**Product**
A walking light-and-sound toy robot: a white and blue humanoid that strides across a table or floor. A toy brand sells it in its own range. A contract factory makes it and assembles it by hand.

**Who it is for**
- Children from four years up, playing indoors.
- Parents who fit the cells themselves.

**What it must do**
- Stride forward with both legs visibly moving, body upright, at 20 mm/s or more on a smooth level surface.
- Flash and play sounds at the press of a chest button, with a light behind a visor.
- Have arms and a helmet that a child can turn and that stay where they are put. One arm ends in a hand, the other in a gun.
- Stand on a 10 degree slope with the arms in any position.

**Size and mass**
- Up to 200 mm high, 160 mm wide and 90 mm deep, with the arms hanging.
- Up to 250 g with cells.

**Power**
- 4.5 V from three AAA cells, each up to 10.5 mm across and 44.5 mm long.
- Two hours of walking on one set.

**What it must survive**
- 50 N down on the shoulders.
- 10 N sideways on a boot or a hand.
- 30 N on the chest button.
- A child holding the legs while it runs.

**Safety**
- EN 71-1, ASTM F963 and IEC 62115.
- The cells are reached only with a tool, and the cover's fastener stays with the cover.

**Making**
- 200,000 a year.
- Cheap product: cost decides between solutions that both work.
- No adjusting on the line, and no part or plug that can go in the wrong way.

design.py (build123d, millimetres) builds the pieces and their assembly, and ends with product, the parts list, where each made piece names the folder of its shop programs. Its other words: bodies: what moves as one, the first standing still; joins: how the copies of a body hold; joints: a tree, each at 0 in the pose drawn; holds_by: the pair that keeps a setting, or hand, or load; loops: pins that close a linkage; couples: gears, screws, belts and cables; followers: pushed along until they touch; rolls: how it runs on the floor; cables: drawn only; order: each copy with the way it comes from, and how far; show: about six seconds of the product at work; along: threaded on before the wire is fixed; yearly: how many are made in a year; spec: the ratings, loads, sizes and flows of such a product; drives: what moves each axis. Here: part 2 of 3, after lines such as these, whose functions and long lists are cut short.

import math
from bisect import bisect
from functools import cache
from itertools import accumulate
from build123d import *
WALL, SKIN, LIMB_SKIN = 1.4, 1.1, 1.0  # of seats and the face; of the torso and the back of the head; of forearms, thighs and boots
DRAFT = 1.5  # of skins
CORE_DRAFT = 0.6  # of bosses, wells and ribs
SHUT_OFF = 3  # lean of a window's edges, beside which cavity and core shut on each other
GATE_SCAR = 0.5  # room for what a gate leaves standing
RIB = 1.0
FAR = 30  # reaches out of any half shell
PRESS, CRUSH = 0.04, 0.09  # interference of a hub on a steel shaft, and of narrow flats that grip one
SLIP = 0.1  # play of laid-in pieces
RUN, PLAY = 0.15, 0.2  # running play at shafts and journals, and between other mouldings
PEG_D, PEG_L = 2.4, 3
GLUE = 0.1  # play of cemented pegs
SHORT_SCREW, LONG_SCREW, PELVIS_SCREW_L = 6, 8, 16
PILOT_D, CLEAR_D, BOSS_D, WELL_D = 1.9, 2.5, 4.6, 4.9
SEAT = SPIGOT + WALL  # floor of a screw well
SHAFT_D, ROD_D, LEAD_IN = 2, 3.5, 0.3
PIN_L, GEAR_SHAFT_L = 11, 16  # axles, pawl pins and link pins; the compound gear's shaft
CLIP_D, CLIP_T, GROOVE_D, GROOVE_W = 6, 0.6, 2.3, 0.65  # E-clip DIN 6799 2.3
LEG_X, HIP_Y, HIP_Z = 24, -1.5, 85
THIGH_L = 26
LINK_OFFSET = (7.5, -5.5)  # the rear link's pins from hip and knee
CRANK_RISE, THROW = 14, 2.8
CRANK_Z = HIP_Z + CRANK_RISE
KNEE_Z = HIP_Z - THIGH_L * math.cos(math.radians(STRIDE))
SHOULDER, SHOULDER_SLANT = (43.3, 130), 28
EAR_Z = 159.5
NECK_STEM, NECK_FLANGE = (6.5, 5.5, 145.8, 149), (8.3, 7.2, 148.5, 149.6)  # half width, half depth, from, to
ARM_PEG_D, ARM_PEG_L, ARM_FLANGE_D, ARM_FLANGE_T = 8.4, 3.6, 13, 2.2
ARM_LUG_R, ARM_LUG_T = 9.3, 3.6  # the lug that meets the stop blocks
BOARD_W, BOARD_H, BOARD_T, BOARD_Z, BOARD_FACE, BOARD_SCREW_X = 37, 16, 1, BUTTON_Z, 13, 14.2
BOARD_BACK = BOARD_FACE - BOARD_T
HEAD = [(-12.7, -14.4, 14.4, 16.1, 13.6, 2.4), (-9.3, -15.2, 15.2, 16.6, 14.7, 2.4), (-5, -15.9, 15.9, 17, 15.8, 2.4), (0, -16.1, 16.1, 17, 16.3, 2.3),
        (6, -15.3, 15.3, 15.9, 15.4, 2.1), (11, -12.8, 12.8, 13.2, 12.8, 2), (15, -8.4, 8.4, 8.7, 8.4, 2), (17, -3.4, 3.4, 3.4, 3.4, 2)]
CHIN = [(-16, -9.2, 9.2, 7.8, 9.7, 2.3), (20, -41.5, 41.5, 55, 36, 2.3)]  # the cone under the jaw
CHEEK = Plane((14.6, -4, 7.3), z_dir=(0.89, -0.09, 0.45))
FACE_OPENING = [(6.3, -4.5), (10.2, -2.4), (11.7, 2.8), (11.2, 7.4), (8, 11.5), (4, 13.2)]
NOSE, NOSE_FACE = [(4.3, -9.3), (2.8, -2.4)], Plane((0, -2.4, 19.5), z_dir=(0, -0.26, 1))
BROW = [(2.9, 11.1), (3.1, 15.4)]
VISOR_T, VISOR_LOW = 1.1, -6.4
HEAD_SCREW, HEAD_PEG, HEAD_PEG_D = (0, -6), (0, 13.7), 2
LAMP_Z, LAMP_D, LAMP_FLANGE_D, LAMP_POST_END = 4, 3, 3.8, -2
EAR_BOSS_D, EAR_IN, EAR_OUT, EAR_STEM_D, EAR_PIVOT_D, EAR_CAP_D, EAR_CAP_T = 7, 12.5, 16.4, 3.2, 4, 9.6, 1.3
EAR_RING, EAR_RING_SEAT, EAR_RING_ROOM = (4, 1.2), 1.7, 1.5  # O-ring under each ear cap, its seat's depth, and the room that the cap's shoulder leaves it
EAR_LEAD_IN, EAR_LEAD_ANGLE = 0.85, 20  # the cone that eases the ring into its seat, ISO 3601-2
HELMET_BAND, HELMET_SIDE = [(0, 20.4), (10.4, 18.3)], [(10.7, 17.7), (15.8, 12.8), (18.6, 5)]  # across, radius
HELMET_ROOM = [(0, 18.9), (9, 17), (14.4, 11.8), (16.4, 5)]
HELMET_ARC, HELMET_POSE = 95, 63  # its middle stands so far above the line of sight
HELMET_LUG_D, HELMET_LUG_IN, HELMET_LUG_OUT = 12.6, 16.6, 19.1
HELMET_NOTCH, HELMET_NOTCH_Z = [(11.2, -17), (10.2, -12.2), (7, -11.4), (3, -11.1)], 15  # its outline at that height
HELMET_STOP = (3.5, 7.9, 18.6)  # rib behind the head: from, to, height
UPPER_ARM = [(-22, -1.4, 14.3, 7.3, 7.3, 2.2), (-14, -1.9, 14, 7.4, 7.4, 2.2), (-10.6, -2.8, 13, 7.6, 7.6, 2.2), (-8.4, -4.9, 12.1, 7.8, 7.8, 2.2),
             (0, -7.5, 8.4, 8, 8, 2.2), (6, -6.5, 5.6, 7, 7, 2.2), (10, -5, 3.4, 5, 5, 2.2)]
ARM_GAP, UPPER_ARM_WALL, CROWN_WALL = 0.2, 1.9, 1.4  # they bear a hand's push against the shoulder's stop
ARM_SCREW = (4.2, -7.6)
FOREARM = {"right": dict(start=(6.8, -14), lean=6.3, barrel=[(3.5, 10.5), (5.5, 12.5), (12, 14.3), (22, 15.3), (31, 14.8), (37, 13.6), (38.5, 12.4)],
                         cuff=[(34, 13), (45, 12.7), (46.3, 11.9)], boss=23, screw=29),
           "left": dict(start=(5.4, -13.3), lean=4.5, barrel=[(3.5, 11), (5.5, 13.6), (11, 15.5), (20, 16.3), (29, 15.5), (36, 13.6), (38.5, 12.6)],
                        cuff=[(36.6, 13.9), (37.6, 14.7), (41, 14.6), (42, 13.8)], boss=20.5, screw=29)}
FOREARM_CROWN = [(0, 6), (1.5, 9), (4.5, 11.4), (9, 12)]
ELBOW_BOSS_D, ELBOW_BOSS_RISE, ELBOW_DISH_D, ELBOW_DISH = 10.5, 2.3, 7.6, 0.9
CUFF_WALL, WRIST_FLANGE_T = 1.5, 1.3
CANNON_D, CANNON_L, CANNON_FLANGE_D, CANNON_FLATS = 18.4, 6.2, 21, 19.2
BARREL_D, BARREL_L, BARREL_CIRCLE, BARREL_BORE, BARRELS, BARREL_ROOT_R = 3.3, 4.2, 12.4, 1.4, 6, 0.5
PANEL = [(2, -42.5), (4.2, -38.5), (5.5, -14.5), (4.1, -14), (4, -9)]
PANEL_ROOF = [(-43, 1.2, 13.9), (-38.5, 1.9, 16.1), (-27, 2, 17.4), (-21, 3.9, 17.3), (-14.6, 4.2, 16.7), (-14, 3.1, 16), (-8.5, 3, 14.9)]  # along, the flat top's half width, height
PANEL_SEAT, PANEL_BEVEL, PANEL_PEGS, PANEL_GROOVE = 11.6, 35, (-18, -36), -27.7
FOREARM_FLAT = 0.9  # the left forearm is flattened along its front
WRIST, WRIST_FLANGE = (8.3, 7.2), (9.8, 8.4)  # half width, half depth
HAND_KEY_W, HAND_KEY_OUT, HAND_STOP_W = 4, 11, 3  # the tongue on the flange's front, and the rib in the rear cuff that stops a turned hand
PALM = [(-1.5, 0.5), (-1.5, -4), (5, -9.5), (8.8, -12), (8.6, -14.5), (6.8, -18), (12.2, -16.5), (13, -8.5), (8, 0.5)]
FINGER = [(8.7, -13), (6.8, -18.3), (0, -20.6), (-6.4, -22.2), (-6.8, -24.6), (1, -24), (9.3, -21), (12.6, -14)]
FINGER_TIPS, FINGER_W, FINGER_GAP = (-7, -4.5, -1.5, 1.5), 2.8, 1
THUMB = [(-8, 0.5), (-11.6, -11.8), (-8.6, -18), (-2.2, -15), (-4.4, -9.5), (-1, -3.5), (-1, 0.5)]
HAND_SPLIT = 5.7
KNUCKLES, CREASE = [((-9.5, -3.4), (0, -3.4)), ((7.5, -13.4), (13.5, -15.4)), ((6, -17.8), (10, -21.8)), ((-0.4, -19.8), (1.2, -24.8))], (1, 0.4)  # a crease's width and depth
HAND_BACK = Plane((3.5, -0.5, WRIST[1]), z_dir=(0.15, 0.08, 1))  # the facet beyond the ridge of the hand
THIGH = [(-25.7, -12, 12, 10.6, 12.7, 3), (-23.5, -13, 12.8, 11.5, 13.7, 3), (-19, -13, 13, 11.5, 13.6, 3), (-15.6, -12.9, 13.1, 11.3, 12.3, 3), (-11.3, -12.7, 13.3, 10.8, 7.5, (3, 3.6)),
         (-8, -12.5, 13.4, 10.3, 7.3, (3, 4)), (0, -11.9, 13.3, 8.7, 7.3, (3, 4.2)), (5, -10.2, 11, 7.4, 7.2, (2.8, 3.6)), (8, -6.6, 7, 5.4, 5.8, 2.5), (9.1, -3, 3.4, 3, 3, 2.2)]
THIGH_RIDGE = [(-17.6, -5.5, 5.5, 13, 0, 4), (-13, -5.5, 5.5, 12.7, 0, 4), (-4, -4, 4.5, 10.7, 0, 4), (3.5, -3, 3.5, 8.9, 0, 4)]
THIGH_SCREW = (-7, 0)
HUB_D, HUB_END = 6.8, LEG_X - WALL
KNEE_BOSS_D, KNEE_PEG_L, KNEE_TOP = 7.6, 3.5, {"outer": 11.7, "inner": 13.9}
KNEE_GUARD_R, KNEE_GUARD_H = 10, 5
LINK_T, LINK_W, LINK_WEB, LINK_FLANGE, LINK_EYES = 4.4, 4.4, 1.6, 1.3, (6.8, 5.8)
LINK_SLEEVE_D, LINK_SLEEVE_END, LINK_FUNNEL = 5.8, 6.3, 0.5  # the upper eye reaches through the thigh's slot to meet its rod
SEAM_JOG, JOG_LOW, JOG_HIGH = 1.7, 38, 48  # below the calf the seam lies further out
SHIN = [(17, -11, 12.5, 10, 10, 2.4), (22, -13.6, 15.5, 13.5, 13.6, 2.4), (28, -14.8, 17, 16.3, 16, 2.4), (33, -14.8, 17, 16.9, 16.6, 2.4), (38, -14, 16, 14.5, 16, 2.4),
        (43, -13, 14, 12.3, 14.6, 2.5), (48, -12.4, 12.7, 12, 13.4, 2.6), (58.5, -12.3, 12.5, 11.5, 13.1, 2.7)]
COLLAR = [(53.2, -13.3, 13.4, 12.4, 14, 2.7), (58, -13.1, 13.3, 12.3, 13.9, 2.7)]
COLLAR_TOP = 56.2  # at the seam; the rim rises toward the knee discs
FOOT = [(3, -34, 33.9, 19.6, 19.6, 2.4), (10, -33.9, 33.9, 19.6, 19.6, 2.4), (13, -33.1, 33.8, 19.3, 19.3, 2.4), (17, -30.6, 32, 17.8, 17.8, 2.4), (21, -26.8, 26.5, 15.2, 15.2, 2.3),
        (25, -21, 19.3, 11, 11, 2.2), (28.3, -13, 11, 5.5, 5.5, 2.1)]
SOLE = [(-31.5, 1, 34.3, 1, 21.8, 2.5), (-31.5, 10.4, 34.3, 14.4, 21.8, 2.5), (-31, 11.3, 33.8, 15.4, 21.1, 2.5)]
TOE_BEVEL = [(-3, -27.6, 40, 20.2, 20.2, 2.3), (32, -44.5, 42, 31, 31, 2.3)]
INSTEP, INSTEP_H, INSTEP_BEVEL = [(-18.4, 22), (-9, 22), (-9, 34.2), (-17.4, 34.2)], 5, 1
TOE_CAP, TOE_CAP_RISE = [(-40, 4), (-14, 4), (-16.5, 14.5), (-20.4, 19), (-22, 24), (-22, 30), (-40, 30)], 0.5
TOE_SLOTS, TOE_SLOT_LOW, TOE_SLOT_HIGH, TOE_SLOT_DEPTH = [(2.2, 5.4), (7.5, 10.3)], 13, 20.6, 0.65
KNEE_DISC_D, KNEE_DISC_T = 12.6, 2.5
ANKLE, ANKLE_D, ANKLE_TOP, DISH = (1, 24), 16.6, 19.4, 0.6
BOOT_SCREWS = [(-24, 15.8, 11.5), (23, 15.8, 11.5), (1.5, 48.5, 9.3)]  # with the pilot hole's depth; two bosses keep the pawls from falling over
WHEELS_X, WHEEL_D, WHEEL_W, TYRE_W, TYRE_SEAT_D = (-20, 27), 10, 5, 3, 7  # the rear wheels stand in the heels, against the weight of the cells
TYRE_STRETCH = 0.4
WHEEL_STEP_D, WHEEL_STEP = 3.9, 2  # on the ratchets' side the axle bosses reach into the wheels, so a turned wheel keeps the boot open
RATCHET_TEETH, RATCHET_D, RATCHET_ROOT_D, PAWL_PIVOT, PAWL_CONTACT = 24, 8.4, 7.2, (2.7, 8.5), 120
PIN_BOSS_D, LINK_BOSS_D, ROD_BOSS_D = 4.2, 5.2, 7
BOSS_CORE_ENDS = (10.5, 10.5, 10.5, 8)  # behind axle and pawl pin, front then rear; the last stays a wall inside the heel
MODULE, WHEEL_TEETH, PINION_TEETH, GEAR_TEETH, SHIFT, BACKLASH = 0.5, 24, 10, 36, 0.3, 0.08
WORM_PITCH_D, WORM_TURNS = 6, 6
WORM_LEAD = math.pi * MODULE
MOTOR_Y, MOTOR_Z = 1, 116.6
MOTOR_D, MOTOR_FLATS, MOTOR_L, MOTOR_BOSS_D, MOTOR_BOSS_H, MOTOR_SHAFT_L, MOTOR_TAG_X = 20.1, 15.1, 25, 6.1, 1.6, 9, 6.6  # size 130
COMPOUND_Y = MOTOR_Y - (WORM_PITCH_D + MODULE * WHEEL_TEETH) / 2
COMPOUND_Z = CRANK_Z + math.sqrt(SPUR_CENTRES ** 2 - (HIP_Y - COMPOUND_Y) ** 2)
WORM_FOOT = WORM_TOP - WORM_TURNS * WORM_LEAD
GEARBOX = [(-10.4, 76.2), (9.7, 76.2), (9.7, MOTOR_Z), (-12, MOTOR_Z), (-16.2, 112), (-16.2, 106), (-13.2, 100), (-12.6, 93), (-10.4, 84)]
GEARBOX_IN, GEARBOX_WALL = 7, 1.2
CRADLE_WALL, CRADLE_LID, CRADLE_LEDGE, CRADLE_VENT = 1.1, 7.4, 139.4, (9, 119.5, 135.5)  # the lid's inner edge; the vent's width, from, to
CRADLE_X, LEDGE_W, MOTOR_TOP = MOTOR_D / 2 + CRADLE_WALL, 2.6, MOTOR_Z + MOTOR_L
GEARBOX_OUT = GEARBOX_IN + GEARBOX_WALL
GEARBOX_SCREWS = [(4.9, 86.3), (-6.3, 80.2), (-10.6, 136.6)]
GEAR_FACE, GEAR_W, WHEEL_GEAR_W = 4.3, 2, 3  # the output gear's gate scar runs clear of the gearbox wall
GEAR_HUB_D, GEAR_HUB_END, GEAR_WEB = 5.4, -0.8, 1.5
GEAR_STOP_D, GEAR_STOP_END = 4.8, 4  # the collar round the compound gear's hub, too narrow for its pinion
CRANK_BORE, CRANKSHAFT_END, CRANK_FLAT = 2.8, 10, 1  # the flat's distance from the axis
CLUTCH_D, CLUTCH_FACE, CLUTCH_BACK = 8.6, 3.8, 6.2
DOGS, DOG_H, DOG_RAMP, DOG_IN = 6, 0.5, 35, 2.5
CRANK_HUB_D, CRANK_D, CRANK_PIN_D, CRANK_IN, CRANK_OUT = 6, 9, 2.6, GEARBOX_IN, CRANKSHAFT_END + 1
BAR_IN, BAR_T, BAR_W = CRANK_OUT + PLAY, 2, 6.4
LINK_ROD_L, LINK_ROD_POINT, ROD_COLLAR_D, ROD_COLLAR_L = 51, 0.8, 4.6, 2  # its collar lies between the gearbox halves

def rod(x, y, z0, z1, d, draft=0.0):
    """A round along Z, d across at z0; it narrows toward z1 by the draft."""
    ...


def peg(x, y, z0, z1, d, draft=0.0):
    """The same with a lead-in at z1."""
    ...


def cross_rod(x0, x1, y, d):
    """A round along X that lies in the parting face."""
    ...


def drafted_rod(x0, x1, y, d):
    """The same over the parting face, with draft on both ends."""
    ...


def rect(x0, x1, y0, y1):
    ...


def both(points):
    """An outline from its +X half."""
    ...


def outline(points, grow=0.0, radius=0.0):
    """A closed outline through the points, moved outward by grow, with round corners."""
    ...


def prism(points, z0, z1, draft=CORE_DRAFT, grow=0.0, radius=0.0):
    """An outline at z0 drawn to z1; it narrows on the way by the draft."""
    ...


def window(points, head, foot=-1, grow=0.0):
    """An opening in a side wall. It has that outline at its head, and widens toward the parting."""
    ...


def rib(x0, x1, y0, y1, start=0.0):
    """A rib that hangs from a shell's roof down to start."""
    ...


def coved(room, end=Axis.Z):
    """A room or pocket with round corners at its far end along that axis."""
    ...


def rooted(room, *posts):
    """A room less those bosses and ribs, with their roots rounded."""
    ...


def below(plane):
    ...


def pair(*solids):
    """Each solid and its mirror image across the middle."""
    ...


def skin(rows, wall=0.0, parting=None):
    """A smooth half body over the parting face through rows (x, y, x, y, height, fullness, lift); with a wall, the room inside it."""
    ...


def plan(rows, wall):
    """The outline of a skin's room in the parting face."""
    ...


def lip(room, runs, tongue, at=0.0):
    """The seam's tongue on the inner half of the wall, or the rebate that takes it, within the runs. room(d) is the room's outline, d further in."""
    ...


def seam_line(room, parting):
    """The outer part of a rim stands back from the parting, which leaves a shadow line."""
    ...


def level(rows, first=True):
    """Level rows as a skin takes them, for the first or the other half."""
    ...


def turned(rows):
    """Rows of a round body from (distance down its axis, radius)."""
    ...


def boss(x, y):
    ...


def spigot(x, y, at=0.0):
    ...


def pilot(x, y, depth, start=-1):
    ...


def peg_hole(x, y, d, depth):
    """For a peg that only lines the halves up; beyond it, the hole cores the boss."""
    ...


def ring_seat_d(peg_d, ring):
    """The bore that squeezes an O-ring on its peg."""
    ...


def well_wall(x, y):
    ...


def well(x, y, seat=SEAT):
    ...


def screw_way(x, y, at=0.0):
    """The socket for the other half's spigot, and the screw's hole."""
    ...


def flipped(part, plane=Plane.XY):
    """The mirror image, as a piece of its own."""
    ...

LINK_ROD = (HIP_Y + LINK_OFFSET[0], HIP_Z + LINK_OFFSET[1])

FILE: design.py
# ======== Head

@cache
def skull(front, wall=0.0):
    """The head's dome, with a crease along the jaw and a flat on each cheek."""
    dome = skin(level(HEAD, front), wall) & skin(level(CHIN, front), wall)
    return dome.cut(*pair(below(CHEEK.offset(-wall).reverse()))).solid() if front else dome.solid()


def neck_seat():
    """The head's floor closes round the neck's square stem, under its flange."""
    return [Pos(0, -EAR_Z, 0) * window(rect(-NECK_STEM[0], NECK_STEM[0], NECK_STEM[2], NECK_STEM[3]), NECK_STEM[1] + SLIP, grow=SLIP / 4)]


def face_prism(grow):
    """The visor's opening, which spares nose and brow."""
    return prism(both(FACE_OPENING), 1, FAR, -1, grow=grow - 0.2, radius=5.5).cut(prism(both(NOSE), 0, FAR + 1, 2, grow=0.5), prism(both(BROW), 0, FAR + 1))


def head_front_openings():
    return [*neck_seat(), *ear_notches()]


def head_lip(front):
    runs = [rect(s * 3, s * 18, EAR_BOSS_D / 2 + 0.8, 18) for s in (1, -1)] + [rect(s * 12, s * 18, -9, -EAR_BOSS_D / 2 - 0.8) for s in (1, -1)]
    return lip(lambda more: plan(level(HEAD), WALL + more), runs, front)


def make_head_front():
    with BuildPart() as room:
        add(skull(True, WALL))
        add([boss(*HEAD_SCREW), rod(*HEAD_PEG, -1, FAR, BOSS_D - 0.4, -CORE_DRAFT)], mode=Mode.SUBTRACT)
    with BuildPart() as shell:
        add(skull(True))
        add(face_prism(1.1).cut(skull(True, 0.45)), mode=Mode.SUBTRACT)  # the step that frames the visor
        add(face_prism(0), mode=Mode.SUBTRACT)
        add(prism(both(NOSE), 0.5, FAR, 2, grow=0.65) & below(NOSE_FACE))
        add(skin(level(HEAD), -0.9) & prism(both(BROW), 0.5, FAR, grow=0.15))
        add(room.part, mode=Mode.SUBTRACT)
        add([spigot(*HEAD_SCREW), *head_lip(True)])
        add([pilot(*HEAD_SCREW, 14), peg_hole(*HEAD_PEG, HEAD_PEG_D, 6)], mode=Mode.SUBTRACT)
        add(head_front_openings(), mode=Mode.SUBTRACT)
    return shell.part


def head_rear_openings():
    return [*neck_seat(), *screw_way(*HEAD_SCREW)]


def ear_holes():
    return pair(cross_rod(EAR_IN - 0.1, EAR_OUT + FAR, 0, EAR_STEM_D + GLUE))


def lamp_post(top):
    return rod(0, LAMP_Z, LAMP_POST_END, top, LAMP_FLANGE_D + 2, -CORE_DRAFT)


def make_head_rear():
    low, high, top = HELMET_STOP
    with BuildPart() as room:
        add(rooted(coved(skull(False, SKIN), -Axis.Y), well_wall(*HEAD_SCREW), lamp_post(FAR)))
        add([rod(*HEAD_PEG, -1, FAR, BOSS_D - 0.4, -CORE_DRAFT), rib(-1.6, 1.6, HEAD_PEG[1], HEAD[-1][0], -0.5)], mode=Mode.SUBTRACT)
        add(pair(rib(11.3, 17, 6.5, 6.5 + RIB, -0.5), rib(EAR_IN, 17, -EAR_BOSS_D / 2 - 0.1, EAR_BOSS_D / 2 + 0.1, -0.5)), mode=Mode.SUBTRACT)  # these back the visor and the ears
    with BuildPart() as shell:
        add(skull(False))
        add(prism(rect(-1.3, 1.3, low, high), 11, top, 1))
        add(room.part, mode=Mode.SUBTRACT)
        add(pair(cross_rod(EAR_IN + 0.1, EAR_OUT, 0, EAR_BOSS_D) & prism(rect(0, EAR_OUT, -FAR, FAR), 0, FAR).fuse(below(Plane.XY))))
        add([lamp_post(1), peg(*HEAD_PEG, 1, -PEG_L, HEAD_PEG_D)])
        add([rod(0, LAMP_Z, LAMP_POST_END, LAMP_POST_END + 1, LAMP_FLANGE_D + SLIP), rod(0, LAMP_Z, LAMP_POST_END, 14, LAMP_D + 0.3, CORE_DRAFT),
             prism(rect(-4, 4, LAMP_Z - 0.65, LAMP_Z + 0.65), LAMP_POST_END - 1, 5)], mode=Mode.SUBTRACT)  # the lamp's seat, slit for its wires
        add([well(*HEAD_SCREW), *ear_holes(), *head_rear_openings(), *head_lip(False)], mode=Mode.SUBTRACT)
    return flipped(shell.part)


def ear_notches():
    return pair(cross_rod(EAR_IN - 2, EAR_OUT + 1, 0, EAR_BOSS_D + 2 * SLIP))


def visor_openings():
    return [prism(rect(-20, 20, -20, VISOR_LOW), -1, FAR, -CORE_DRAFT), rod(*HEAD_SCREW, -1, FAR, BOSS_D + 0.8), prism(rect(-2.5, 2.5, HEAD_PEG[1] - 2.4, 20), -1, FAR, 0), *ear_notches()]


def make_visor():
    with BuildPart() as visor:
        add(skull(True, WALL + SLIP).cut(below(Plane.XY)))
        add(skull(True, WALL + SLIP + VISOR_T), mode=Mode.SUBTRACT)
        add(visor_openings(), mode=Mode.SUBTRACT)
    return visor.part


def helmet_notch():
    return prism(both(HELMET_NOTCH), 0, FAR, SHUT_OFF, grow=HELMET_NOTCH_Z * math.tan(math.radians(SHUT_OFF)), radius=1.5)


def helmet_gap():
    """The room between the ear lugs."""
    return prism(rect(-HELMET_LUG_IN, HELMET_LUG_IN, -FAR, FAR), HELMET_LUG_D, -HELMET_LUG_D, -CORE_DRAFT, grow=-SLIP)


def make_helmet():
    with BuildPart() as helmet:
        with BuildSketch(Plane.XZ.rotated((HELMET_ARC / 2, 0, 0))):
            with BuildLine():
                band, inner = (Spline(*[(-x, r) for x, r in rows[:0:-1]], *rows) for rows in (HELMET_BAND, HELMET_ROOM))
                for end, s in enumerate((-1, 1)):
                    side = Spline(*[(s * x, r) for x, r in HELMET_SIDE])
                    Line(band @ end, side @ 0)
                    Line(side @ 1, inner @ end)
            make_face()
        revolve(axis=Axis.X, revolution_arc=-HELMET_ARC)
        add(helmet_notch(), mode=Mode.SUBTRACT)
        add(pair(cross_rod(0, HELMET_LUG_OUT, 0, HELMET_LUG_D).cut(helmet_gap())))
        seat = ring_seat_d(EAR_PIVOT_D, EAR_RING)
        lead_in = Plane.YZ.location * rod(0, 0, HELMET_LUG_OUT - EAR_LEAD_IN, HELMET_LUG_OUT + 1, seat, -EAR_LEAD_ANGLE)
        add([cross_rod(-FAR, FAR, 0, EAR_PIVOT_D + PLAY), *pair(cross_rod(HELMET_LUG_OUT - EAR_RING_SEAT, FAR, 0, seat), lead_in)], mode=Mode.SUBTRACT)
    return helmet.part


def make_ear_cap():
    with BuildPart() as cap:
        with BuildSketch(Plane.XZ):
            with BuildLine():
                under, shoulder = HELMET_LUG_OUT + RUN, HELMET_LUG_OUT - EAR_RING_SEAT + EAR_RING_ROOM  # the shoulder keeps the O-ring off the lead-in
                shoulder_r = (ring_seat_d(EAR_PIVOT_D, EAR_RING) - PLAY) / 2
                Polyline((0, EAR_IN), (EAR_STEM_D / 2 - 0.3, EAR_IN), (EAR_STEM_D / 2, EAR_IN + 0.3), (EAR_STEM_D / 2, EAR_OUT), (EAR_PIVOT_D / 2, EAR_OUT), (EAR_PIVOT_D / 2, shoulder),
                         (shoulder_r, shoulder), (shoulder_r, under), (EAR_CAP_D / 2, under), (EAR_CAP_D / 2 - 0.1, under + 0.7), (EAR_CAP_D / 2 - 0.9, under + EAR_CAP_T), (0, under + EAR_CAP_T), close=True)
            make_face()
        revolve(axis=Axis.Z)
    return cap.part


# ======== Arms. Both are drawn as left arms; the right one is mirrored at the end.

ARM_AXIS = Rot(Z=-SHOULDER_SLANT)


def forearm_frame(side):
    return Pos(*FOREARM[side]["start"]) * Rot(Z=FOREARM[side]["lean"])


def cuff_end(side):
    return -FOREARM[side]["cuff"][-1][0]


def arm_screws(side):
    return [ARM_SCREW, tuple((forearm_frame(side) * Pos(0, -FOREARM[side]["screw"])).position)[:2]]


def elbow_top(side):
    return max(r for _, r in FOREARM[side]["barrel"]) + ELBOW_BOSS_RISE


@cache
def upper_arm(wall=0.0):
    """Cut off against the armour's slanted face."""
    return skin(level(UPPER_ARM), wall).cut(ARM_AXIS * prism(rect(-FAR, ARM_GAP + wall, -FAR, FAR), -1, FAR, -DRAFT)).solid()


@cache
def barrel(side, wall=0.0):
    rows = FOREARM[side]["barrel"]
    body = skin(turned(rows), wall)
    if side == "right":
        return body
    ridge = Edge.make_spline([Vector(-FAR, -s, r - FOREARM_FLAT - wall) for s, r in [(0, rows[0][1]), *rows[2:-2], (rows[-1][0] + 1, rows[-1][1] + 1.5)]])
    ends = ridge @ 1, ridge @ 0
    over = Wire([ridge, *Wire.make_polygon([ends[0], ends[0] + (0, 0, FAR), ends[1] + (0, 0, FAR), ends[1]], close=False).edges()])
    return body.cut(Solid.extrude(Face(over), (2 * FAR, 0, 0))).solid()


def arm_openings(side, front):
    """The dished elbow bosses, the seat of hand or cannon, and the screw holes."""
    end, top, at = cuff_end(side), elbow_top(side), -FOREARM[side]["boss"]
    groove = (end + CUFF_WALL, end + CUFF_WALL + WRIST_FLANGE_T + SLIP)
    if side == "right":
        along = lambda y0, y1, d: Rot(Z=90) * cross_rod(y0, y1, 0, d + 2 * SLIP)
        bore = along(end - 2, groove[1] + 2.5, CANNON_D) & window(rect(-FAR, FAR, end - 0.3, 0), CANNON_D / 2 + 1, -CANNON_D / 2 - 1)
        wrist = [bore, along(end, end + 5, CANNON_FLANGE_D + 2 * GATE_SCAR) & prism(rect(-CANNON_FLATS / 2, CANNON_FLATS / 2, *groove), -1, FAR / 2, grow=1.5 * SLIP)]
    else:
        wrist = [window(rect(-WRIST[0], WRIST[0], end - 0.5, groove[1] + 2.5), WRIST[1] + SLIP, grow=SLIP),
                 Rot(Z=90) * drafted_rod(groove[0] - RUN, groove[1] + RUN, 0, 2 * (FOREARM[side]["cuff"][-2][1] - WALL))]  # the flange's groove cores the cuff
        if not front:  # a rib stays in the groove, against a hand turned back to front
            wrist[1] = wrist[1].cut(rib(-HAND_STOP_W / 2, HAND_STOP_W / 2, end, end + 5, WRIST_FLANGE[1] + 2 * PLAY))
    dish = drafted_rod(top - ELBOW_DISH, top + 1, at, ELBOW_DISH_D) & window(rect(0, top + SLIP, at - ELBOW_DISH_D, at + ELBOW_DISH_D), ELBOW_DISH_D)
    tools = [*wrist, *pair(dish)]
    ways = [] if front else [way for x, y in arm_screws(side) for way in screw_way(x, y)]
    return [*[forearm_frame(side) * tool for tool in tools], *ways]


@cache
def arm_outside(side):
    frame, top, at = forearm_frame(side), elbow_top(side), -FOREARM[side]["boss"]
    flange = -ARM_PEG_L - SLIP
    with BuildPart() as arm:
        add([barrel(side), skin(turned(FOREARM[side]["cuff"])), skin(turned(FOREARM_CROWN))])
        add(drafted_rod(-top, top, at, ELBOW_BOSS_D).cut(below(Plane.XY)))
        ribs = [prism(rect(-1.2, 1.2, -0.4, -6), 5, FAR, 0), *pair(prism(rect(5, 20, -0.4, -6), 0, 1.2, 0))]  # over the elbow, and down both sides of the crown
        add([skin(turned(FOREARM_CROWN), -0.6) & block for block in ribs])
    with BuildPart() as peg:
        add([cross_rod(flange - 0.5, 1.2, 0, ARM_PEG_D), drafted_rod(flange - ARM_FLANGE_T, flange, 0, ARM_FLANGE_D)])
        add(prism(rect(flange - ARM_FLANGE_T, flange, -ARM_LUG_R, -3), -0.2, ARM_LUG_T))
        add(below(Plane.XY), mode=Mode.SUBTRACT)
    return [frame * arm.part.solid(), upper_arm(), ARM_AXIS * peg.part.solid()]


@cache
def arm_room(side):
    top, end = elbow_top(side), cuff_end(side)
    with BuildPart() as room:
        add([barrel(side, LIMB_SKIN), skin(turned(FOREARM_CROWN), CROWN_WALL)])
        add(drafted_rod(ELBOW_DISH + WALL - top, top - ELBOW_DISH - WALL, -FOREARM[side]["boss"], ELBOW_BOSS_D - 2 * WALL + 0.2))
        if side == "right":
            add(skin(turned(FOREARM[side]["cuff"]), LIMB_SKIN))
        add(prism(rect(-20, 20, end - 1, end + CUFF_WALL + WRIST_FLANGE_T + 1.3), -FAR / 5, FAR, -CORE_DRAFT), mode=Mode.SUBTRACT)  # the wrist's bulkhead
    return [forearm_frame(side) * room.part.solid(), upper_arm(UPPER_ARM_WALL)]


def arm_lip(side, front):
    """Along the forearm above and below the elbow bosses, and along the outside of the upper arm."""
    at, gap = -FOREARM[side]["boss"], ELBOW_BOSS_D / 2 + 0.5
    forearm_lip = lip(lambda more: plan(turned(FOREARM[side]["barrel"]), LIMB_SKIN + more), [rect(-20, 20, at + gap, -9), rect(-20, 20, -34, at - gap)], front)
    return [*[forearm_frame(side) * run for run in forearm_lip], *lip(lambda more: plan(level(UPPER_ARM), UPPER_ARM_WALL + more), [rect(3.5, 15, -3.5, 4)], front)]


def arm_half(side, front):
    frame, screws, panel = forearm_frame(side), arm_screws(side), front and side == "right"
    with BuildPart() as room:
        add(arm_room(side))
        add([(boss if front else well_wall)(x, y) for x, y in screws], mode=Mode.SUBTRACT)
        add(rib(-6, 14, ARM_SCREW[1] - 0.6, ARM_SCREW[1] + 0.6, -0.5), mode=Mode.SUBTRACT)  # keeps the upper arm from twisting
        if panel:
            add([frame * tool for tool in (prism(both(PANEL), PANEL_SEAT - WALL, FAR, -1, grow=1.2), *[rod(0, y, PANEL_SEAT - 3, FAR, BOSS_D) for y in PANEL_PEGS])], mode=Mode.SUBTRACT)
    with BuildPart() as shell:
        add(arm_outside(side))
        add(room.part, mode=Mode.SUBTRACT)
        if front:
            add([*[spigot(x, y) for x, y in screws], *arm_lip(side, True)])
            add([pilot(x, y, depth) for (x, y), depth in zip(screws, (6.3, 10 if panel else 13.5))], mode=Mode.SUBTRACT)
        else:
            add([*[well(x, y) for x, y in screws], *arm_lip(side, False)], mode=Mode.SUBTRACT)
        if panel:
            add([frame * prism(both(PANEL), PANEL_SEAT, FAR, -1, grow=SLIP), *panel_holes()], mode=Mode.SUBTRACT)
        add(arm_openings(side, front), mode=Mode.SUBTRACT)
    return shell.part


def panel_holes():
    return [forearm_frame("right") * rod(0, y, PANEL_SEAT - 4, PANEL_SEAT, PEG_D + GLUE) for y in PANEL_PEGS]


def make_left_arm_front():
    return arm_half("left", True)


def make_left_arm_rear():
    return flipped(arm_half("left", False))


def make_right_arm_front():
    return flipped(arm_half("right", True), Plane.YZ)


def make_right_arm_rear():
    return flipped(flipped(arm_half("right", False)), Plane.YZ)


def panel_roof(drop=0.0):
    """All that lies under the panel's flat top and its two bevels."""
    fall = math.tan(math.radians(PANEL_BEVEL))
    halves = [(y, [(half + 8, top - drop - 8 * fall), (half, top - drop)]) for y, half, top in PANEL_ROOF]
    return Solid.make_loft([Wire.make_polygon([(x, y, z) for x, z in both([(half[0][0], 0), *half])]) for y, half in halves], ruled=True)


def make_forearm_panel():
    with BuildPart() as panel:
        add(prism(both(PANEL), PANEL_SEAT, FAR, 1) & panel_roof())
        add(prism(rect(-6, 6, PANEL_GROOVE - 0.5, PANEL_GROOVE + 0.5), PANEL_SEAT, FAR, 0).cut(panel_roof(0.45)), mode=Mode.SUBTRACT)
        add(prism(rect(-2.9, 2.9, PANEL[1][1] + 0.5, PANEL[-1][1] - 1.5), PANEL_SEAT - 1, FAR, 1) & panel_roof(WALL + 0.2), mode=Mode.SUBTRACT)
        add([peg(0, y, PANEL_SEAT + top, PANEL_SEAT - PEG_L, PEG_D) for y, top in zip(PANEL_PEGS, (4.6, 4))])
    return panel.part


def make_cannon():
    """Along Z, from the cuff's end."""
    back = -CUFF_WALL - WRIST_FLANGE_T - SLIP / 2
    with BuildPart() as cannon:
        with BuildSketch(Plane.XY.offset(back)):
            Circle(CANNON_FLANGE_D / 2)
            Rectangle(CANNON_FLATS, CANNON_FLANGE_D, mode=Mode.INTERSECT)
        extrude(amount=WRIST_FLANGE_T)
        add(rod(0, 0, back + 0.5, CANNON_L, CANNON_D, 1))
        chamfer(cannon.edges().group_by(Axis.Z)[-1], 0.4)
        add(coved(rod(0, 0, back, CANNON_L - WALL, CANNON_D - 2 * SKIN, 1)), mode=Mode.SUBTRACT)
        with PolarLocations(BARREL_CIRCLE / 2, BARRELS, 30):
            add(rod(0, 0, CANNON_L, CANNON_L + BARREL_L, BARREL_D + 0.1, 1))
            add(rod(0, 0, CANNON_L + BARREL_L, CANNON_L + 1, BARREL_BORE), mode=Mode.SUBTRACT)
        muzzle = cannon.faces().filter_by(Plane.XY).filter_by_position(Axis.Z, CANNON_L - SLIP, CANNON_L + SLIP)[0]
        fillet([edge for root in muzzle.inner_wires() for edge in root.edges()], BARREL_ROOT_R)
    return cannon.part


def finger_gaps():
    """Three blades of one slide part the fingers; they stop short of the thumb."""
    mids = [WRIST[1] - FINGER_W - FINGER_GAP / 2 - k * (FINGER_W + FINGER_GAP) for k in range(3)]
    thumb = prism(rect(-15, 1, -19, 0), -FAR, FAR, 0)
    return [(Plane.XZ.location * prism(rect(-9, 15, z - FINGER_GAP / 2, z + FINGER_GAP / 2), 13.5, 2 * FAR, -0.5)).cut(thumb) for z in mids]


def make_hand():
    """About the cuff's end; the thumb lies in front."""
    # One rigid moulding with its fingers curled to a grip
    def limb(points, back, bevel=20):
        return [prism(points, HAND_SPLIT, back, CORE_DRAFT), prism(points, HAND_SPLIT, WRIST[1], bevel)]

    groove = (CUFF_WALL + SLIP / 2, CUFF_WALL + SLIP / 2 + WRIST_FLANGE_T)
    with BuildPart() as hand:
        add(limb(PALM, -WRIST[1]) + limb(THUMB, 1))
        add(limb(rect(-WRIST[0], WRIST[0], -1.2, groove[0] + 0.6), -WRIST[1], CORE_DRAFT))
        add([prism(rect(-WRIST_FLANGE[0], WRIST_FLANGE[0], *groove), HAND_SPLIT, s * WRIST_FLANGE[1]) for s in (-1, 1)])
        add(prism(rect(-HAND_KEY_W / 2, HAND_KEY_W / 2, groove[0] + 0.1, groove[1] - 0.1), WRIST_FLANGE[1] - 1, HAND_KEY_OUT))
        fingers = prism(FINGER, HAND_SPLIT, -WRIST[1], CORE_DRAFT)
        tips = [prism(rect(-FAR, tip, -FAR, 0), WRIST[1] - k * (FINGER_W + FINGER_GAP) + FINGER_GAP / 2, -FAR, -1) for k, tip in enumerate(FINGER_TIPS) if k]
        add([fingers.cut(*tips), prism(FINGER, HAND_SPLIT, WRIST[1], 20)])
        add(finger_gaps(), mode=Mode.SUBTRACT)
        add(prism(rect(0, 15, -13, -1.6), 0, FAR, 0).cut(below(HAND_BACK)), mode=Mode.SUBTRACT)
        for start, end in KNUCKLES:
            across = (Vector(end) - Vector(start)).normalized().rotate(Axis.Z, 90) * CREASE[0] / 2
            add(prism([across + start, across + end, -across + end, -across + start], WRIST[1] - CREASE[1], FAR, -DRAFT), mode=Mode.SUBTRACT)
        add([prism([(0.2, 1.2), (0.2, -3.3), (6, -8.4), (11, -11.3), (11.4, -8.8), (6.7, -0.2), (6.7, 1.2)], -FAR / 3, WRIST[1] - WALL - 0.4),
             prism([(-7.2, -2.6), (-9.8, -11.7), (-7.8, -15.8), (-4.3, -14.2), (-6.2, -9.4), (-3.2, -3.6)], 0, WRIST[1] - WALL)], mode=Mode.SUBTRACT)  # cored from behind
    return hand.part


# ======== Legs. Each half is drawn rising in +Z; it and its mirror image serve the two legs, but for the steps on the boots' axle bosses.

LINK_SWING = Pos(*LINK_OFFSET) * Rot(Z=math.degrees(math.atan2(*LINK_OFFSET[::-1])))  # the link rod moves along its Y


def thigh_openings(outer):
    link = prism(rect(KNEE_BOSS_D / 2 + 0.1, LINK_OFFSET[0] + 3.6, -THIGH_L - 1, -THIGH_L + 3), -1, LINK_T / 2 + 0.4, 0)
    if outer:
        return [link, rod(*THIGH_SCREW, -1, WALL, CLEAR_D), *screw_way(0, -THIGH_L)]
    wide = LINK_SLEEVE_D / 2 + 0.3
    swing = LINK_SWING * prism(rect(-wide - 0.2, wide, -wide - 2, wide + 2), 1, FAR / 3, SHUT_OFF, grow=0.3, radius=wide - 0.2)  # guides the link's sleeve
    return [link, swing, rod(*THIGH_SCREW, -1, WALL, CLEAR_D), rod(0, 0, -1, WALL, CLIP_D + 0.5)]


def thigh_plan(more):
    return plan(level(THIGH), LIMB_SKIN + more)


def thigh_lip(outer):
    return lip(thigh_plan, [rect(-15, 15, 4.5, 10), rect(-15, -9, -19, -4.5), rect(9, 15, -22, -10)], not outer)


@cache
def thigh_half(outer):
    top = KNEE_TOP["outer" if outer else "inner"]
    guard = [(0, 4), (-KNEE_GUARD_R, 4), *[(KNEE_GUARD_R * math.cos(math.radians(a)), KNEE_GUARD_R * math.sin(math.radians(a))) for a in range(180, 241, 15)], (0, -2.5)]
    knee = Pos(0, -THIGH_L)
    with BuildPart() as room:
        add(skin(level(THIGH, outer), LIMB_SKIN))
        add(knee * prism(guard, -0.2, KNEE_GUARD_H - 1.2, 1, grow=-1.2))
        add([rod(0, -THIGH_L, -1, FAR, KNEE_BOSS_D - 0.4, -CORE_DRAFT), well_wall(*THIGH_SCREW)], mode=Mode.SUBTRACT)
        if not outer:
            add(rod(0, 0, -1, FAR, HUB_D + 2.4, -CORE_DRAFT), mode=Mode.SUBTRACT)
    with BuildPart() as shell:
        add(skin(level(THIGH, outer)))
        if outer:
            add(skin(level(THIGH_RIDGE)))
        add([knee * prism(guard, 0, KNEE_GUARD_H, 1), rod(0, -THIGH_L, 0, top, KNEE_BOSS_D, CORE_DRAFT)])
        add(room.part, mode=Mode.SUBTRACT)
        if outer:
            add([rod(*THIGH_SCREW, WALL, FAR, WELL_D + 0.3, -2), well(0, -THIGH_L), *thigh_lip(True)], mode=Mode.SUBTRACT)
            add(seam_line(thigh_plan(-0.35) + knee * Face(outline(guard, -0.7)) + knee * Face(Wire.make_circle(KNEE_BOSS_D / 2 - 0.5)), below(Plane.XY)), mode=Mode.SUBTRACT)
        else:
            add([spigot(0, -THIGH_L), *thigh_lip(False)])
            add([rod(0, 0, WALL, FAR, HUB_D + SLIP, -CORE_DRAFT), rod(*THIGH_SCREW, WALL, FAR, BOSS_D + 2 * SLIP, -CORE_DRAFT),  # sockets for the leg bar
                 pilot(0, -THIGH_L, top - KNEE_PEG_L - 1.6), rod(0, -THIGH_L, top - KNEE_PEG_L - 0.3, FAR, WELL_D + 0.15, -CORE_DRAFT)], mode=Mode.SUBTRACT)
        add(thigh_openings(outer), mode=Mode.SUBTRACT)
    return shell.part


def make_left_thigh_outer():
    return thigh_half(True)


def make_right_thigh_outer():
    return flipped(thigh_half(True))


def make_left_thigh_inner():
    return flipped(thigh_half(False))


def make_right_thigh_inner():
    return thigh_half(False)


def seam(y, outer):
    """Where the boot's parting lies at that level."""
    return (-SEAM_JOG if outer else SEAM_JOG) * min(max((y - JOG_LOW) / (JOG_HIGH - JOG_LOW), 0), 1)


def boot_parting(outer):
    """All that lies beyond the boot's jogged parting."""
    points = [(-60, y, seam(y, outer)) for y in (-60, JOG_LOW, JOG_HIGH, 120)]
    return Solid.extrude(Face(Wire.make_polygon([*points, (-60, 120, -60), (-60, -60, -60)])), (120, 0, 0))


def shin(outer, wall=0.0):
    return skin([(*row, seam(row[1], outer)) for row in level(SHIN, outer)], wall, boot_parting(outer))

@cache
def foot(wall=0.0):
    """The foot's dome, with its raised toe cap, on its sole, which is bevelled under the toe."""
    bevel, dome = skin(level(TOE_BEVEL), wall), skin(level(FOOT), wall)
    if not wall:
        dome = dome.fuse(skin(level(FOOT), -TOE_CAP_RISE) & prism(TOE_CAP, 0, FAR, radius=3))
    return dome & bevel, skin(SOLE, wall) & bevel


@cache
def toe_slots():
    """Shallow slots on the toe. Their outer walls run along the draw."""
    dome, slots = foot()[0], []
    levels = [TOE_SLOT_LOW + (TOE_SLOT_HIGH - TOE_SLOT_LOW) * k / 4 for k in range(5)]
    for near, far in TOE_SLOTS:
        edge = [Vector(min(p.X for face in dome.faces() for p, _ in face.find_intersection_points(Axis((0, y, far), (1, 0, 0)))), y, near) for y in levels]
        rim = Wire([Edge.make_spline(edge), *Wire.make_polygon([edge[-1], (-40, levels[-1], near), (-40, levels[0], near), edge[0]], close=False).edges()])
        slots.append(Solid.extrude(Face(rim), (0.1, 0, far - near + 1)))
    floor = skin(level(FOOT), TOE_SLOT_DEPTH - TOE_CAP_RISE)
    return [slot.cut(floor) for slot in slots]


FOOT_PINS = [(x + dx, WHEEL_D / 2 + dy) for x in WHEELS_X for dx, dy in ((0, 0), PAWL_PIVOT)]
LINK_PIN = (LINK_OFFSET[0], KNEE_Z + LINK_OFFSET[1])


def knee_mouth(outer):
    """The shin's open top, between the knee discs."""
    wide = KNEE_TOP["outer" if outer else "inner"] + 0.2
    inside, rim = seam(KNEE_Z, outer) + wide, COLLAR_TOP + wide * math.tan(math.radians(SHUT_OFF))
    return [window(rect(-20, 20, rim, 75), inside, -5), rod(0, KNEE_Z, inside, 0, KNEE_BOSS_D + 0.6, -CORE_DRAFT)]


def boot_openings(outer):
    windows = [prism(rect(x - WHEEL_D / 2 - 0.2, x + WHEEL_D / 2 + 0.2, -1, 3), -1, WHEEL_W / 2 + 0.2, 0) for x in WHEELS_X]
    return windows if outer else [*windows, *[way for x, y, _ in BOOT_SCREWS for way in screw_way(x, y, seam(y, outer))]]


def foot_plan(more):
    return (plan(level(FOOT), LIMB_SKIN + more) + plan(SOLE, LIMB_SKIN + more)) & plan(level(TOE_BEVEL), LIMB_SKIN + more)


def shin_plan(more):
    return plan(level(SHIN), LIMB_SKIN + more)


def boot_lip(outer):
    """Round toe and heel, along the sole between the wheels, and up the shin."""
    front, back = (x + s * (WHEEL_D / 2 + 1) for x, s in zip(WHEELS_X, (1, -1)))
    return [*lip(foot_plan, [rect(-36, -21, 3.5, 24), rect(21, 36, 3.5, 22), rect(front, back, 0, 4)], outer),
            *lip(shin_plan, [rect(10, 20, 27, JOG_LOW - 0.5)], outer), *lip(shin_plan, [rect(-20, -8, JOG_HIGH + 0.5, COLLAR_TOP - 2.1)], outer, seam(JOG_HIGH, outer))]


@cache
def boot_half(outer, ratchets):
    jog = seam(KNEE_Z, outer)
    inside = jog + KNEE_TOP["outer" if outer else "inner"] + 0.2
    disc = inside + KNEE_DISC_T
    with BuildPart() as room:
        add([shin(outer, LIMB_SKIN), *foot(LIMB_SKIN)])
        add([rod(*ANKLE, -0.2, ANKLE_TOP - DISH - SKIN, ANKLE_D - 2 * SKIN + 0.4, 1), prism(INSTEP, -0.2, INSTEP_H + INSTEP_BEVEL - WALL, 1, grow=-WALL)])
        add([rod(x, y, -3, FAR, BOSS_D, -CORE_DRAFT) if outer else well_wall(x, y) for x, y, _ in BOOT_SCREWS], mode=Mode.SUBTRACT)
        add([rod(x, y, WHEEL_W / 2 + 0.2, FAR, PIN_BOSS_D, -CORE_DRAFT) for x, y in FOOT_PINS], mode=Mode.SUBTRACT)
        add([rib(x - 1.4, x + 1.4, 0, WHEEL_D / 2, WHEEL_W / 2 + 0.2) for x in WHEELS_X], mode=Mode.SUBTRACT)  # the axle bosses stand on the sole
        if ratchets:  # here they also reach into the wheels
            add([rod(x, WHEEL_D / 2, WHEEL_W / 2 + 0.2 - WHEEL_STEP, WHEEL_W / 2 + 0.5, WHEEL_STEP_D, -CORE_DRAFT) for x in WHEELS_X], mode=Mode.SUBTRACT)
        (x, y), beside = LINK_PIN, jog + LINK_T / 2 + RUN
        add([rod(x, y, beside, FAR, LINK_BOSS_D, -CORE_DRAFT), rib(x, 2 * x, y - 0.8, y + 0.8, beside + 0.5)], mode=Mode.SUBTRACT)  # webbed to the calf
    with BuildPart() as shell:
        add([shin(outer), *foot(), Pos(0, 0, jog) * skin(level(COLLAR, outer))])
        add([peg(*ANKLE, 0, ANKLE_TOP, ANKLE_D + 0.6, 1), peg(0, KNEE_Z, jog + 6, disc, KNEE_DISC_D + 0.3, 1)])
        add(Solid.make_loft([outline(INSTEP, -grow, 1.2).moved(Pos(0, 0, z)) for z, grow in ((0, 0), (INSTEP_H, 0.1), (INSTEP_H + INSTEP_BEVEL, INSTEP_BEVEL))], ruled=True))
        add(knee_mouth(outer), mode=Mode.SUBTRACT)
        add(room.part, mode=Mode.SUBTRACT)
        add([*toe_slots(), rod(*ANKLE, ANKLE_TOP - DISH, FAR, ANKLE_D - 3.6, -30), rod(0, KNEE_Z, disc - DISH, FAR, KNEE_DISC_D - 3.6, -30)], mode=Mode.SUBTRACT)
        add(peg(0, KNEE_Z, inside, inside - KNEE_PEG_L, WELL_D, 1))
        add(rod(0, KNEE_Z, inside - KNEE_PEG_L, inside, 2.4, 1), mode=Mode.SUBTRACT)
        add([rod(*at, z + PIN_L / 2 + 0.2, z, SHAFT_D + SLIP, -CORE_DRAFT) for at, z in [(LINK_PIN, jog), *[(at, 0) for at in FOOT_PINS]]], mode=Mode.SUBTRACT)
        add([rod(x, y, PIN_L / 2, end, SHAFT_D - 0.3, CORE_DRAFT) for (x, y), end in zip(FOOT_PINS, BOSS_CORE_ENDS)], mode=Mode.SUBTRACT)
        if outer:
            add([*[spigot(x, y, seam(y, outer)) for x, y, _ in BOOT_SCREWS], *boot_lip(True)])
            add([pilot(x, y, depth + seam(y, outer), seam(y, outer) - 1) for x, y, depth in BOOT_SCREWS], mode=Mode.SUBTRACT)
        else:
            add([*[well(x, y, SEAT + seam(y, outer)) for x, y, _ in BOOT_SCREWS], *boot_lip(False)], mode=Mode.SUBTRACT)
            add(seam_line(foot_plan(-0.35) + shin_plan(-0.35) + Face(outline(INSTEP, -0.8)), boot_parting(False)), mode=Mode.SUBTRACT)
        add(boot_openings(outer), mode=Mode.SUBTRACT)
    return shell.part


def make_left_boot_outer():
    return boot_half(True, False)


def make_right_boot_outer():
    return flipped(boot_half(True, True))


def make_left_boot_inner():
    return flipped(boot_half(False, True))


def make_right_boot_inner():
    return boot_half(False, False)


def polar(r, angle):
    return Vector(r, 0).rotate(Axis.Z, angle)


def make_wheel():
    pitch = 360 / RATCHET_TEETH
    with BuildPart() as wheel:
        with BuildSketch(Plane.XY.offset(-WHEEL_W / 2)):  # the ratchet, which locks when the foot is pushed back
            Polygon(*[polar(d / 2, PAWL_CONTACT + k * pitch) for k in range(RATCHET_TEETH) for d in (RATCHET_ROOT_D, RATCHET_D)], align=None)
        extrude(amount=WHEEL_W - TYRE_W)
        Cylinder(TYRE_SEAT_D / 2, WHEEL_W)
        add(rod(0, 0, -WHEEL_W / 2, WHEEL_STEP - WHEEL_W / 2, WHEEL_STEP_D + 0.6), mode=Mode.SUBTRACT)  # takes the boot's longer boss
        Hole((SHAFT_D + RUN) / 2)
    return wheel.part


def make_tyre():
    with BuildPart() as tyre:
        Cylinder(WHEEL_D / 2, TYRE_W)
        fillet(tyre.edges().filter_by(GeomType.CIRCLE), 0.5)
        Hole((TYRE_SEAT_D - TYRE_STRETCH) / 2)
    return tyre.part


def make_pawl():
    """About its pivot; its weight lays the tip in the ratchet. Pawls, their pins and the wheels are fitted dry: grease would hold a pawl up."""
    tip = polar(RATCHET_ROOT_D / 2 + 0.03, PAWL_CONTACT - 0.5) - Vector(PAWL_PIVOT)
    with BuildPart() as pawl:
        with BuildSketch(Plane.XY.offset(-WHEEL_W / 2)):
            Polygon(tip, tip + polar(2.4, 56), (0.5, -1.6), (-1.2, 1.2), tip + polar(3.2, 82), tip + polar(1, 112), align=None)
        extrude(amount=WHEEL_W - TYRE_W - 0.4)
        Cylinder(PIN_BOSS_D / 2, WHEEL_W)
        Hole((SHAFT_D + PLAY) / 2)
    return pawl.part


def make_rear_link():
    """An I-section; its sleeve points toward the gearbox."""
    with BuildPart() as link:
        with BuildSketch():
            with Locations((0, -THIGH_L / 2)):
                Rectangle(LINK_W, THIGH_L)
            for y, d in zip((0, -THIGH_L), LINK_EYES):
                with Locations((0, y)):
                    Circle(d / 2)
        extrude(amount=LINK_T / 2, both=True)
        add(rod(0, 0, LINK_T / 2, LINK_SLEEVE_END, LINK_SLEEVE_D + 0.1, CORE_DRAFT))
        add([prism(rect(LINK_FLANGE - LINK_W / 2, LINK_W / 2 - LINK_FLANGE, 3.5 - THIGH_L, -4), s * LINK_WEB / 2, s * LINK_T, -CORE_DRAFT, radius=0.6) for s in (1, -1)], mode=Mode.SUBTRACT)
        add([rod(0, y, 0, z, d + RUN, -0.5) for y, d in ((0, ROD_D), (-THIGH_L, SHAFT_D)) for z in (-FAR, FAR)], mode=Mode.SUBTRACT)
        add(rod(0, 0, LINK_SLEEVE_END, LINK_SLEEVE_END - 1.5, ROD_D + RUN + 2 * LINK_FUNNEL + 0.1, 25), mode=Mode.SUBTRACT)
    return link.part


@cache
def make_left_leg_bar():
    """About the hip axis, with Z out from the robot's middle."""
    with BuildPart() as bar:
        with BuildSketch(Plane.XY.offset(BAR_IN)):
            SlotCenterPoint((0, (CRANK_RISE + THROW) / 2), (0, 0), BAR_W)
            Circle(HUB_D / 2 + 0.5)
            SlotCenterPoint((THIGH_SCREW[0] / 2, 0), THIGH_SCREW, BOSS_D + 0.6)
            with Locations((0, CRANK_RISE)):
                SlotCenterToCenter(2 * THROW + 0.4, CRANK_PIN_D + PLAY, 90, mode=Mode.SUBTRACT)
        extrude(amount=BAR_T)
        add([rod(0, 0, HUB_END, BAR_IN + 1, HUB_D, -CORE_DRAFT), rod(*THIGH_SCREW, HUB_END, BAR_IN + 1, BOSS_D, -CORE_DRAFT)])
        chamfer(bar.edges().group_by(Axis.Z)[-1], LEAD_IN)
        add([*[rod(0, 0, BAR_IN + BAR_T / 2, z, ROD_D + RUN, -CORE_DRAFT) for z in (0, FAR)], pilot(*THIGH_SCREW, BAR_IN + WALL, HUB_END)], mode=Mode.SUBTRACT)
    return bar.part


def make_right_leg_bar():
    return flipped(make_left_leg_bar())


# ======== Gearbox

MESH_ANGLE = math.degrees(math.atan2(COMPOUND_Z - CRANK_Z, COMPOUND_Y - HIP_Y))


def teeth(count, shift, first):
    """An involute gear's outline, 20 degrees, with a tooth at the angle first."""
    pressure, pitch = math.radians(20), MODULE * count / 2
    base, tip, root = pitch * math.cos(pressure), pitch + MODULE * (1 + shift), pitch - MODULE * (1.25 - shift)
    involute = lambda r: math.tan(a := math.acos(min(base / r, 1))) - a
    half = lambda r: math.degrees((MODULE * (math.pi / 2 + 2 * shift * math.tan(pressure)) - BACKLASH) / (2 * pitch) + involute(pitch) - involute(r))
    low, edges = max(base, root + 0.1), []
    for k in range(count):
        at = first + 360 * k / count
        up, down = ([polar(r, at + s * half(r)) for r in (root, low, (low + tip) / 2, tip)] for s in (-1, 1))
        edges += [Edge.make_line(*up[:2]), Edge.make_three_point_arc(*up[1:]), Edge.make_line(up[3], down[3]), Edge.make_three_point_arc(*down[:0:-1]),
                  Edge.make_line(down[1], down[0]), Edge.make_line(down[0], polar(root, at + 360 / count - half(root)))]
    return Face(Wire(edges))


def motor_section(grow, low, high):
    """The motor's outline, with its flats, from one level to another."""
    can = Rot(Z=90) * cross_rod(low - 1, high + 1, 0, MOTOR_D + 2 * grow)
    return Pos(MOTOR_Y, 0) * (can & prism(rect(-MOTOR_FLATS / 2 - grow - 0.06, MOTOR_FLATS / 2 + grow + 0.06, low, high), -0.01, FAR / 2, 0.5))


def gearbox_openings(left):
    bores = [rod(HIP_Y, CRANK_Z, 0, GEARBOX_OUT, CRANK_HUB_D + RUN), rod(HIP_Y, HIP_Z, BAR_IN, 0, ROD_D + SLIP, -0.5), rod(*LINK_ROD, GEARBOX_OUT, 0, ROD_D + SLIP, -0.5),
             rod(*LINK_ROD, -1, ROD_COLLAR_L / 2 + SLIP, ROD_COLLAR_D + PLAY)]
    wide, low, high = CRADLE_VENT
    motor = [coved(motor_section(SLIP / 2, MOTOR_Z - SLIP / 2, MOTOR_TOP + PLAY), -Axis.Y),
             window(rect(-FAR / 3, FAR / 2, MOTOR_TOP - 0.9, MOTOR_TOP + 3), CRADLE_LID),
             prism(rect(MOTOR_Y - wide / 2, MOTOR_Y + wide / 2, low, high), 0, CRADLE_X + 0.5, radius=1.5),
             Pos(MOTOR_Y, 0) * Rot(Z=90) * cross_rod(MOTOR_Z - 3, MOTOR_Z + 1, 0, MOTOR_BOSS_D + SLIP)]
    return [*bores, *motor, *[way for at in GEARBOX_SCREWS if left for way in screw_way(*at)]]


def gearbox_half(left):
    ear = GEARBOX_SCREWS[-1]
    with BuildPart() as room:
        add(coved(prism(GEARBOX, -1, GEARBOX_IN, grow=-GEARBOX_WALL, radius=1)))
        if not left:  # the worm can't creep off its shaft past this shelf
            add(rooted(room.solid(), prism(rect(MOTOR_Y - 2, MOTOR_Y + 2.5, WORM_FOOT - 1.5, WORM_FOOT - 0.3), GEARBOX_IN + 0.5, 0.3)), mode=Mode.REPLACE)
        add([(well_wall if left else boss)(*at) for at in GEARBOX_SCREWS[:-1]], mode=Mode.SUBTRACT)
        add([rod(HIP_Y, HIP_Z, GEARBOX_IN - 1, FAR, ROD_BOSS_D, -CORE_DRAFT), rod(*LINK_ROD, ROD_COLLAR_L / 2 + SLIP, FAR, ROD_BOSS_D - 0.6, -CORE_DRAFT)], mode=Mode.SUBTRACT)
        if left:
            add(rib(LINK_ROD[0] - 2.5, LINK_ROD[0] + 3.5, LINK_ROD[1], GEARBOX_SCREWS[0][1], ROD_COLLAR_L / 2 + SLIP), mode=Mode.SUBTRACT)  # ties the rod's boss to the screw's
        else:
            add(rod(COMPOUND_Y, COMPOUND_Z, GEAR_STOP_END, FAR, GEAR_STOP_D + 2 * RIB, -CORE_DRAFT), mode=Mode.SUBTRACT)  # keeps out a turned compound gear
        x, y = GEARBOX_SCREWS[1]
        add(rib(x - WELL_D, x, y - WELL_D, y, -2), mode=Mode.SUBTRACT)  # ties the boss into its corner
    with BuildPart() as half:
        add([prism(GEARBOX, 0, GEARBOX_OUT, radius=2), motor_section(CRADLE_WALL, MOTOR_Z - GEARBOX_WALL, MOTOR_TOP + PLAY + CRADLE_WALL).cut(below(Plane.XY))])
        add(prism(rect(MOTOR_Y - 3.5, MOTOR_Y + 3.5, CRADLE_LEDGE - 2, CRADLE_LEDGE), CRADLE_X - 1, CRADLE_X + LEDGE_W, 0))  # the torso's ribs bear on this ledge
        add(prism(rect(SLIP / 2 - BOARD_BACK, MOTOR_Y - MOTOR_FLATS / 2 - 0.4, BOARD_Z - 5, BOARD_Z + 5), 0, RIB, 0))  # and the board on this fin, behind its push switch
        add(rod(HIP_Y, HIP_Z, GEARBOX_IN, BAR_IN - SLIP, ROD_BOSS_D, CORE_DRAFT))
        add([prism(rect(ear[0] - 2.6, MOTOR_Y - MOTOR_FLATS / 2 - 0.4, ear[1] - 2.5, ear[1] + 2.5), 0, SEAT, 0, radius=1.5), rod(COMPOUND_Y, COMPOUND_Z, GEARBOX_IN, GEAR_SHAFT_L / 2 + 1.2, PIN_BOSS_D)])
        if not left:
            add([rod(*ear, 0, SHORT_SCREW - 0.8, BOSS_D, CORE_DRAFT)])
        add(room.part, mode=Mode.SUBTRACT)
        add(rod(COMPOUND_Y, COMPOUND_Z, 0, GEAR_SHAFT_L / 2 + SLIP, SHAFT_D + SLIP / 2), mode=Mode.SUBTRACT)
        if left:
            add([well(*at) for at in GEARBOX_SCREWS[:-1]], mode=Mode.SUBTRACT)
        else:
            add([spigot(*at) for at in GEARBOX_SCREWS])
            add(rod(COMPOUND_Y, COMPOUND_Z, GEARBOX_IN, GEAR_STOP_END - 1, GEAR_STOP_D, -CORE_DRAFT), mode=Mode.SUBTRACT)
            add([*[pilot(*at, GEARBOX_IN) for at in GEARBOX_SCREWS[:-1]], ear_pilot()], mode=Mode.SUBTRACT)
        add(gearbox_openings(left), mode=Mode.SUBTRACT)
    return half.part


def ear_pilot():
    return pilot(*GEARBOX_SCREWS[-1], SHORT_SCREW)


def make_gearbox_left():
    return gearbox_half(True)


def make_gearbox_right():
    return flipped(gearbox_half(False))


def make_worm():
    """One right-hand start."""
    tip, root, flank = WORM_PITCH_D / 2 + MODULE, WORM_PITCH_D / 2 - 1.25 * MODULE, math.tan(math.radians(20))
    turn = lambda r: 360 / WORM_LEAD * (WORM_LEAD / 4 - BACKLASH / 4 - (r - WORM_PITCH_D / 2) * flank)
    radii = [tip - (tip - root) * k / 6 for k in range(7)]
    with BuildSketch() as section:
        with BuildLine():
            ThreePointArc(polar(tip, -turn(tip)), (tip, 0), polar(tip, turn(tip)))
            ThreePointArc(polar(root, turn(root)), (-root, 0), polar(root, -turn(root)))
            for s in (-1, 1):
                Spline(*[polar(r, s * turn(r)) for r in radii])
        make_face()
    with BuildPart() as worm:
        with Locations(*[(0, 0, k * WORM_LEAD) for k in range(WORM_TURNS)]):
            add(Solid.extrude_linear_with_rotation(section.face(), (0, 0, 0), (0, 0, WORM_LEAD), 360))
        with BuildSketch(Plane.XZ):  # lead-ins at both ends
            long, bevel = WORM_TURNS * WORM_LEAD, tip - root + 0.2
            Polygon((0, 0.05), (root - 0.1, 0.05), (tip + 0.1, bevel / 2), (tip + 0.1, long - bevel / 2), (root - 0.1, long - 0.05), (0, long - 0.05), align=None)
        revolve(axis=Axis.Z, mode=Mode.INTERSECT)
        add(worm_bore(), mode=Mode.SUBTRACT)
    return worm.part


def worm_bore():
    """Six flats, which the motor's shaft crushes a little; the shaft's end stops on the floor."""
    mouth = WORM_TURNS * WORM_LEAD
    flats = prism([polar((SHAFT_D - CRUSH) / math.sqrt(3), 60 * k) for k in range(6)], MOTOR_Z - MOTOR_SHAFT_L - WORM_FOOT, FAR, 0)
    return flats.fuse(rod(0, 0, mouth, mouth - 1, SHAFT_D + 2.5 * LEAD_IN, 30), rod(0, 0, mouth, FAR, SHAFT_D + 2.5 * LEAD_IN))


def make_compound_gear():
    with BuildPart() as gear:
        extrude(teeth(WHEEL_TEETH, 0, 180 / WHEEL_TEETH), WHEEL_GEAR_W / 2, both=True)
        extrude(teeth(PINION_TEETH, SHIFT, MESH_ANGLE + 180 + 180 / PINION_TEETH), GEARBOX_IN - 0.2, dir=(0, 0, 1))
        add(rod(0, 0, 0, 0.2 - GEARBOX_IN, PIN_BOSS_D, CORE_DRAFT))
        Hole((SHAFT_D + RUN) / 2)
    return gear.part


def dogs(grow=0.0):
    """The clutch's radial teeth. Their shallow ramps push the output gear off at about 37 mN m."""
    side, ramp = 0.2 + grow, DOG_H / math.tan(math.radians(DOG_RAMP))
    section = Face(Wire.make_polygon([(DOG_IN - 2 * grow, y, CLUTCH_FACE + z) for y, z in ((-side, -DOG_H - grow), (side, -DOG_H - grow), (side + ramp, 0), (-side - ramp, 0))]))
    return [Rot(Z=360 * k / DOGS) * Solid.extrude(section, (CLUTCH_D / 2 - DOG_IN - PLAY + 10 * grow, 0, 0)) for k in range(DOGS)]


def make_output_gear():
    """It turns and slides on the round of the crankshaft; the clutch disc lies in its cup."""
    back, cup = CLUTCH_FACE - GEAR_WEB, CLUTCH_D / 2 + PLAY
    with BuildPart() as gear:
        extrude(Pos(0, 0, GEAR_FACE) * teeth(GEAR_TEETH, -SHIFT, MESH_ANGLE), GEAR_W, dir=(0, 0, 1))
        with BuildSketch(Plane.XZ):
            Polygon((0, GEAR_HUB_END), (GEAR_HUB_D / 2, GEAR_HUB_END), (GEAR_HUB_D / 2 + 0.05, back), (cup + 0.1, back), (cup + 1.3, CLUTCH_FACE - 0.2), (cup + 1.35, GEAR_FACE), (0, GEAR_FACE), align=None)
        revolve(axis=Axis.Z)
        add([rod(0, 0, CLUTCH_FACE, FAR, 2 * cup, -CORE_DRAFT), *dogs(0.02)], mode=Mode.SUBTRACT)
        Hole((CRANK_BORE + PLAY) / 2)
    return gear.part
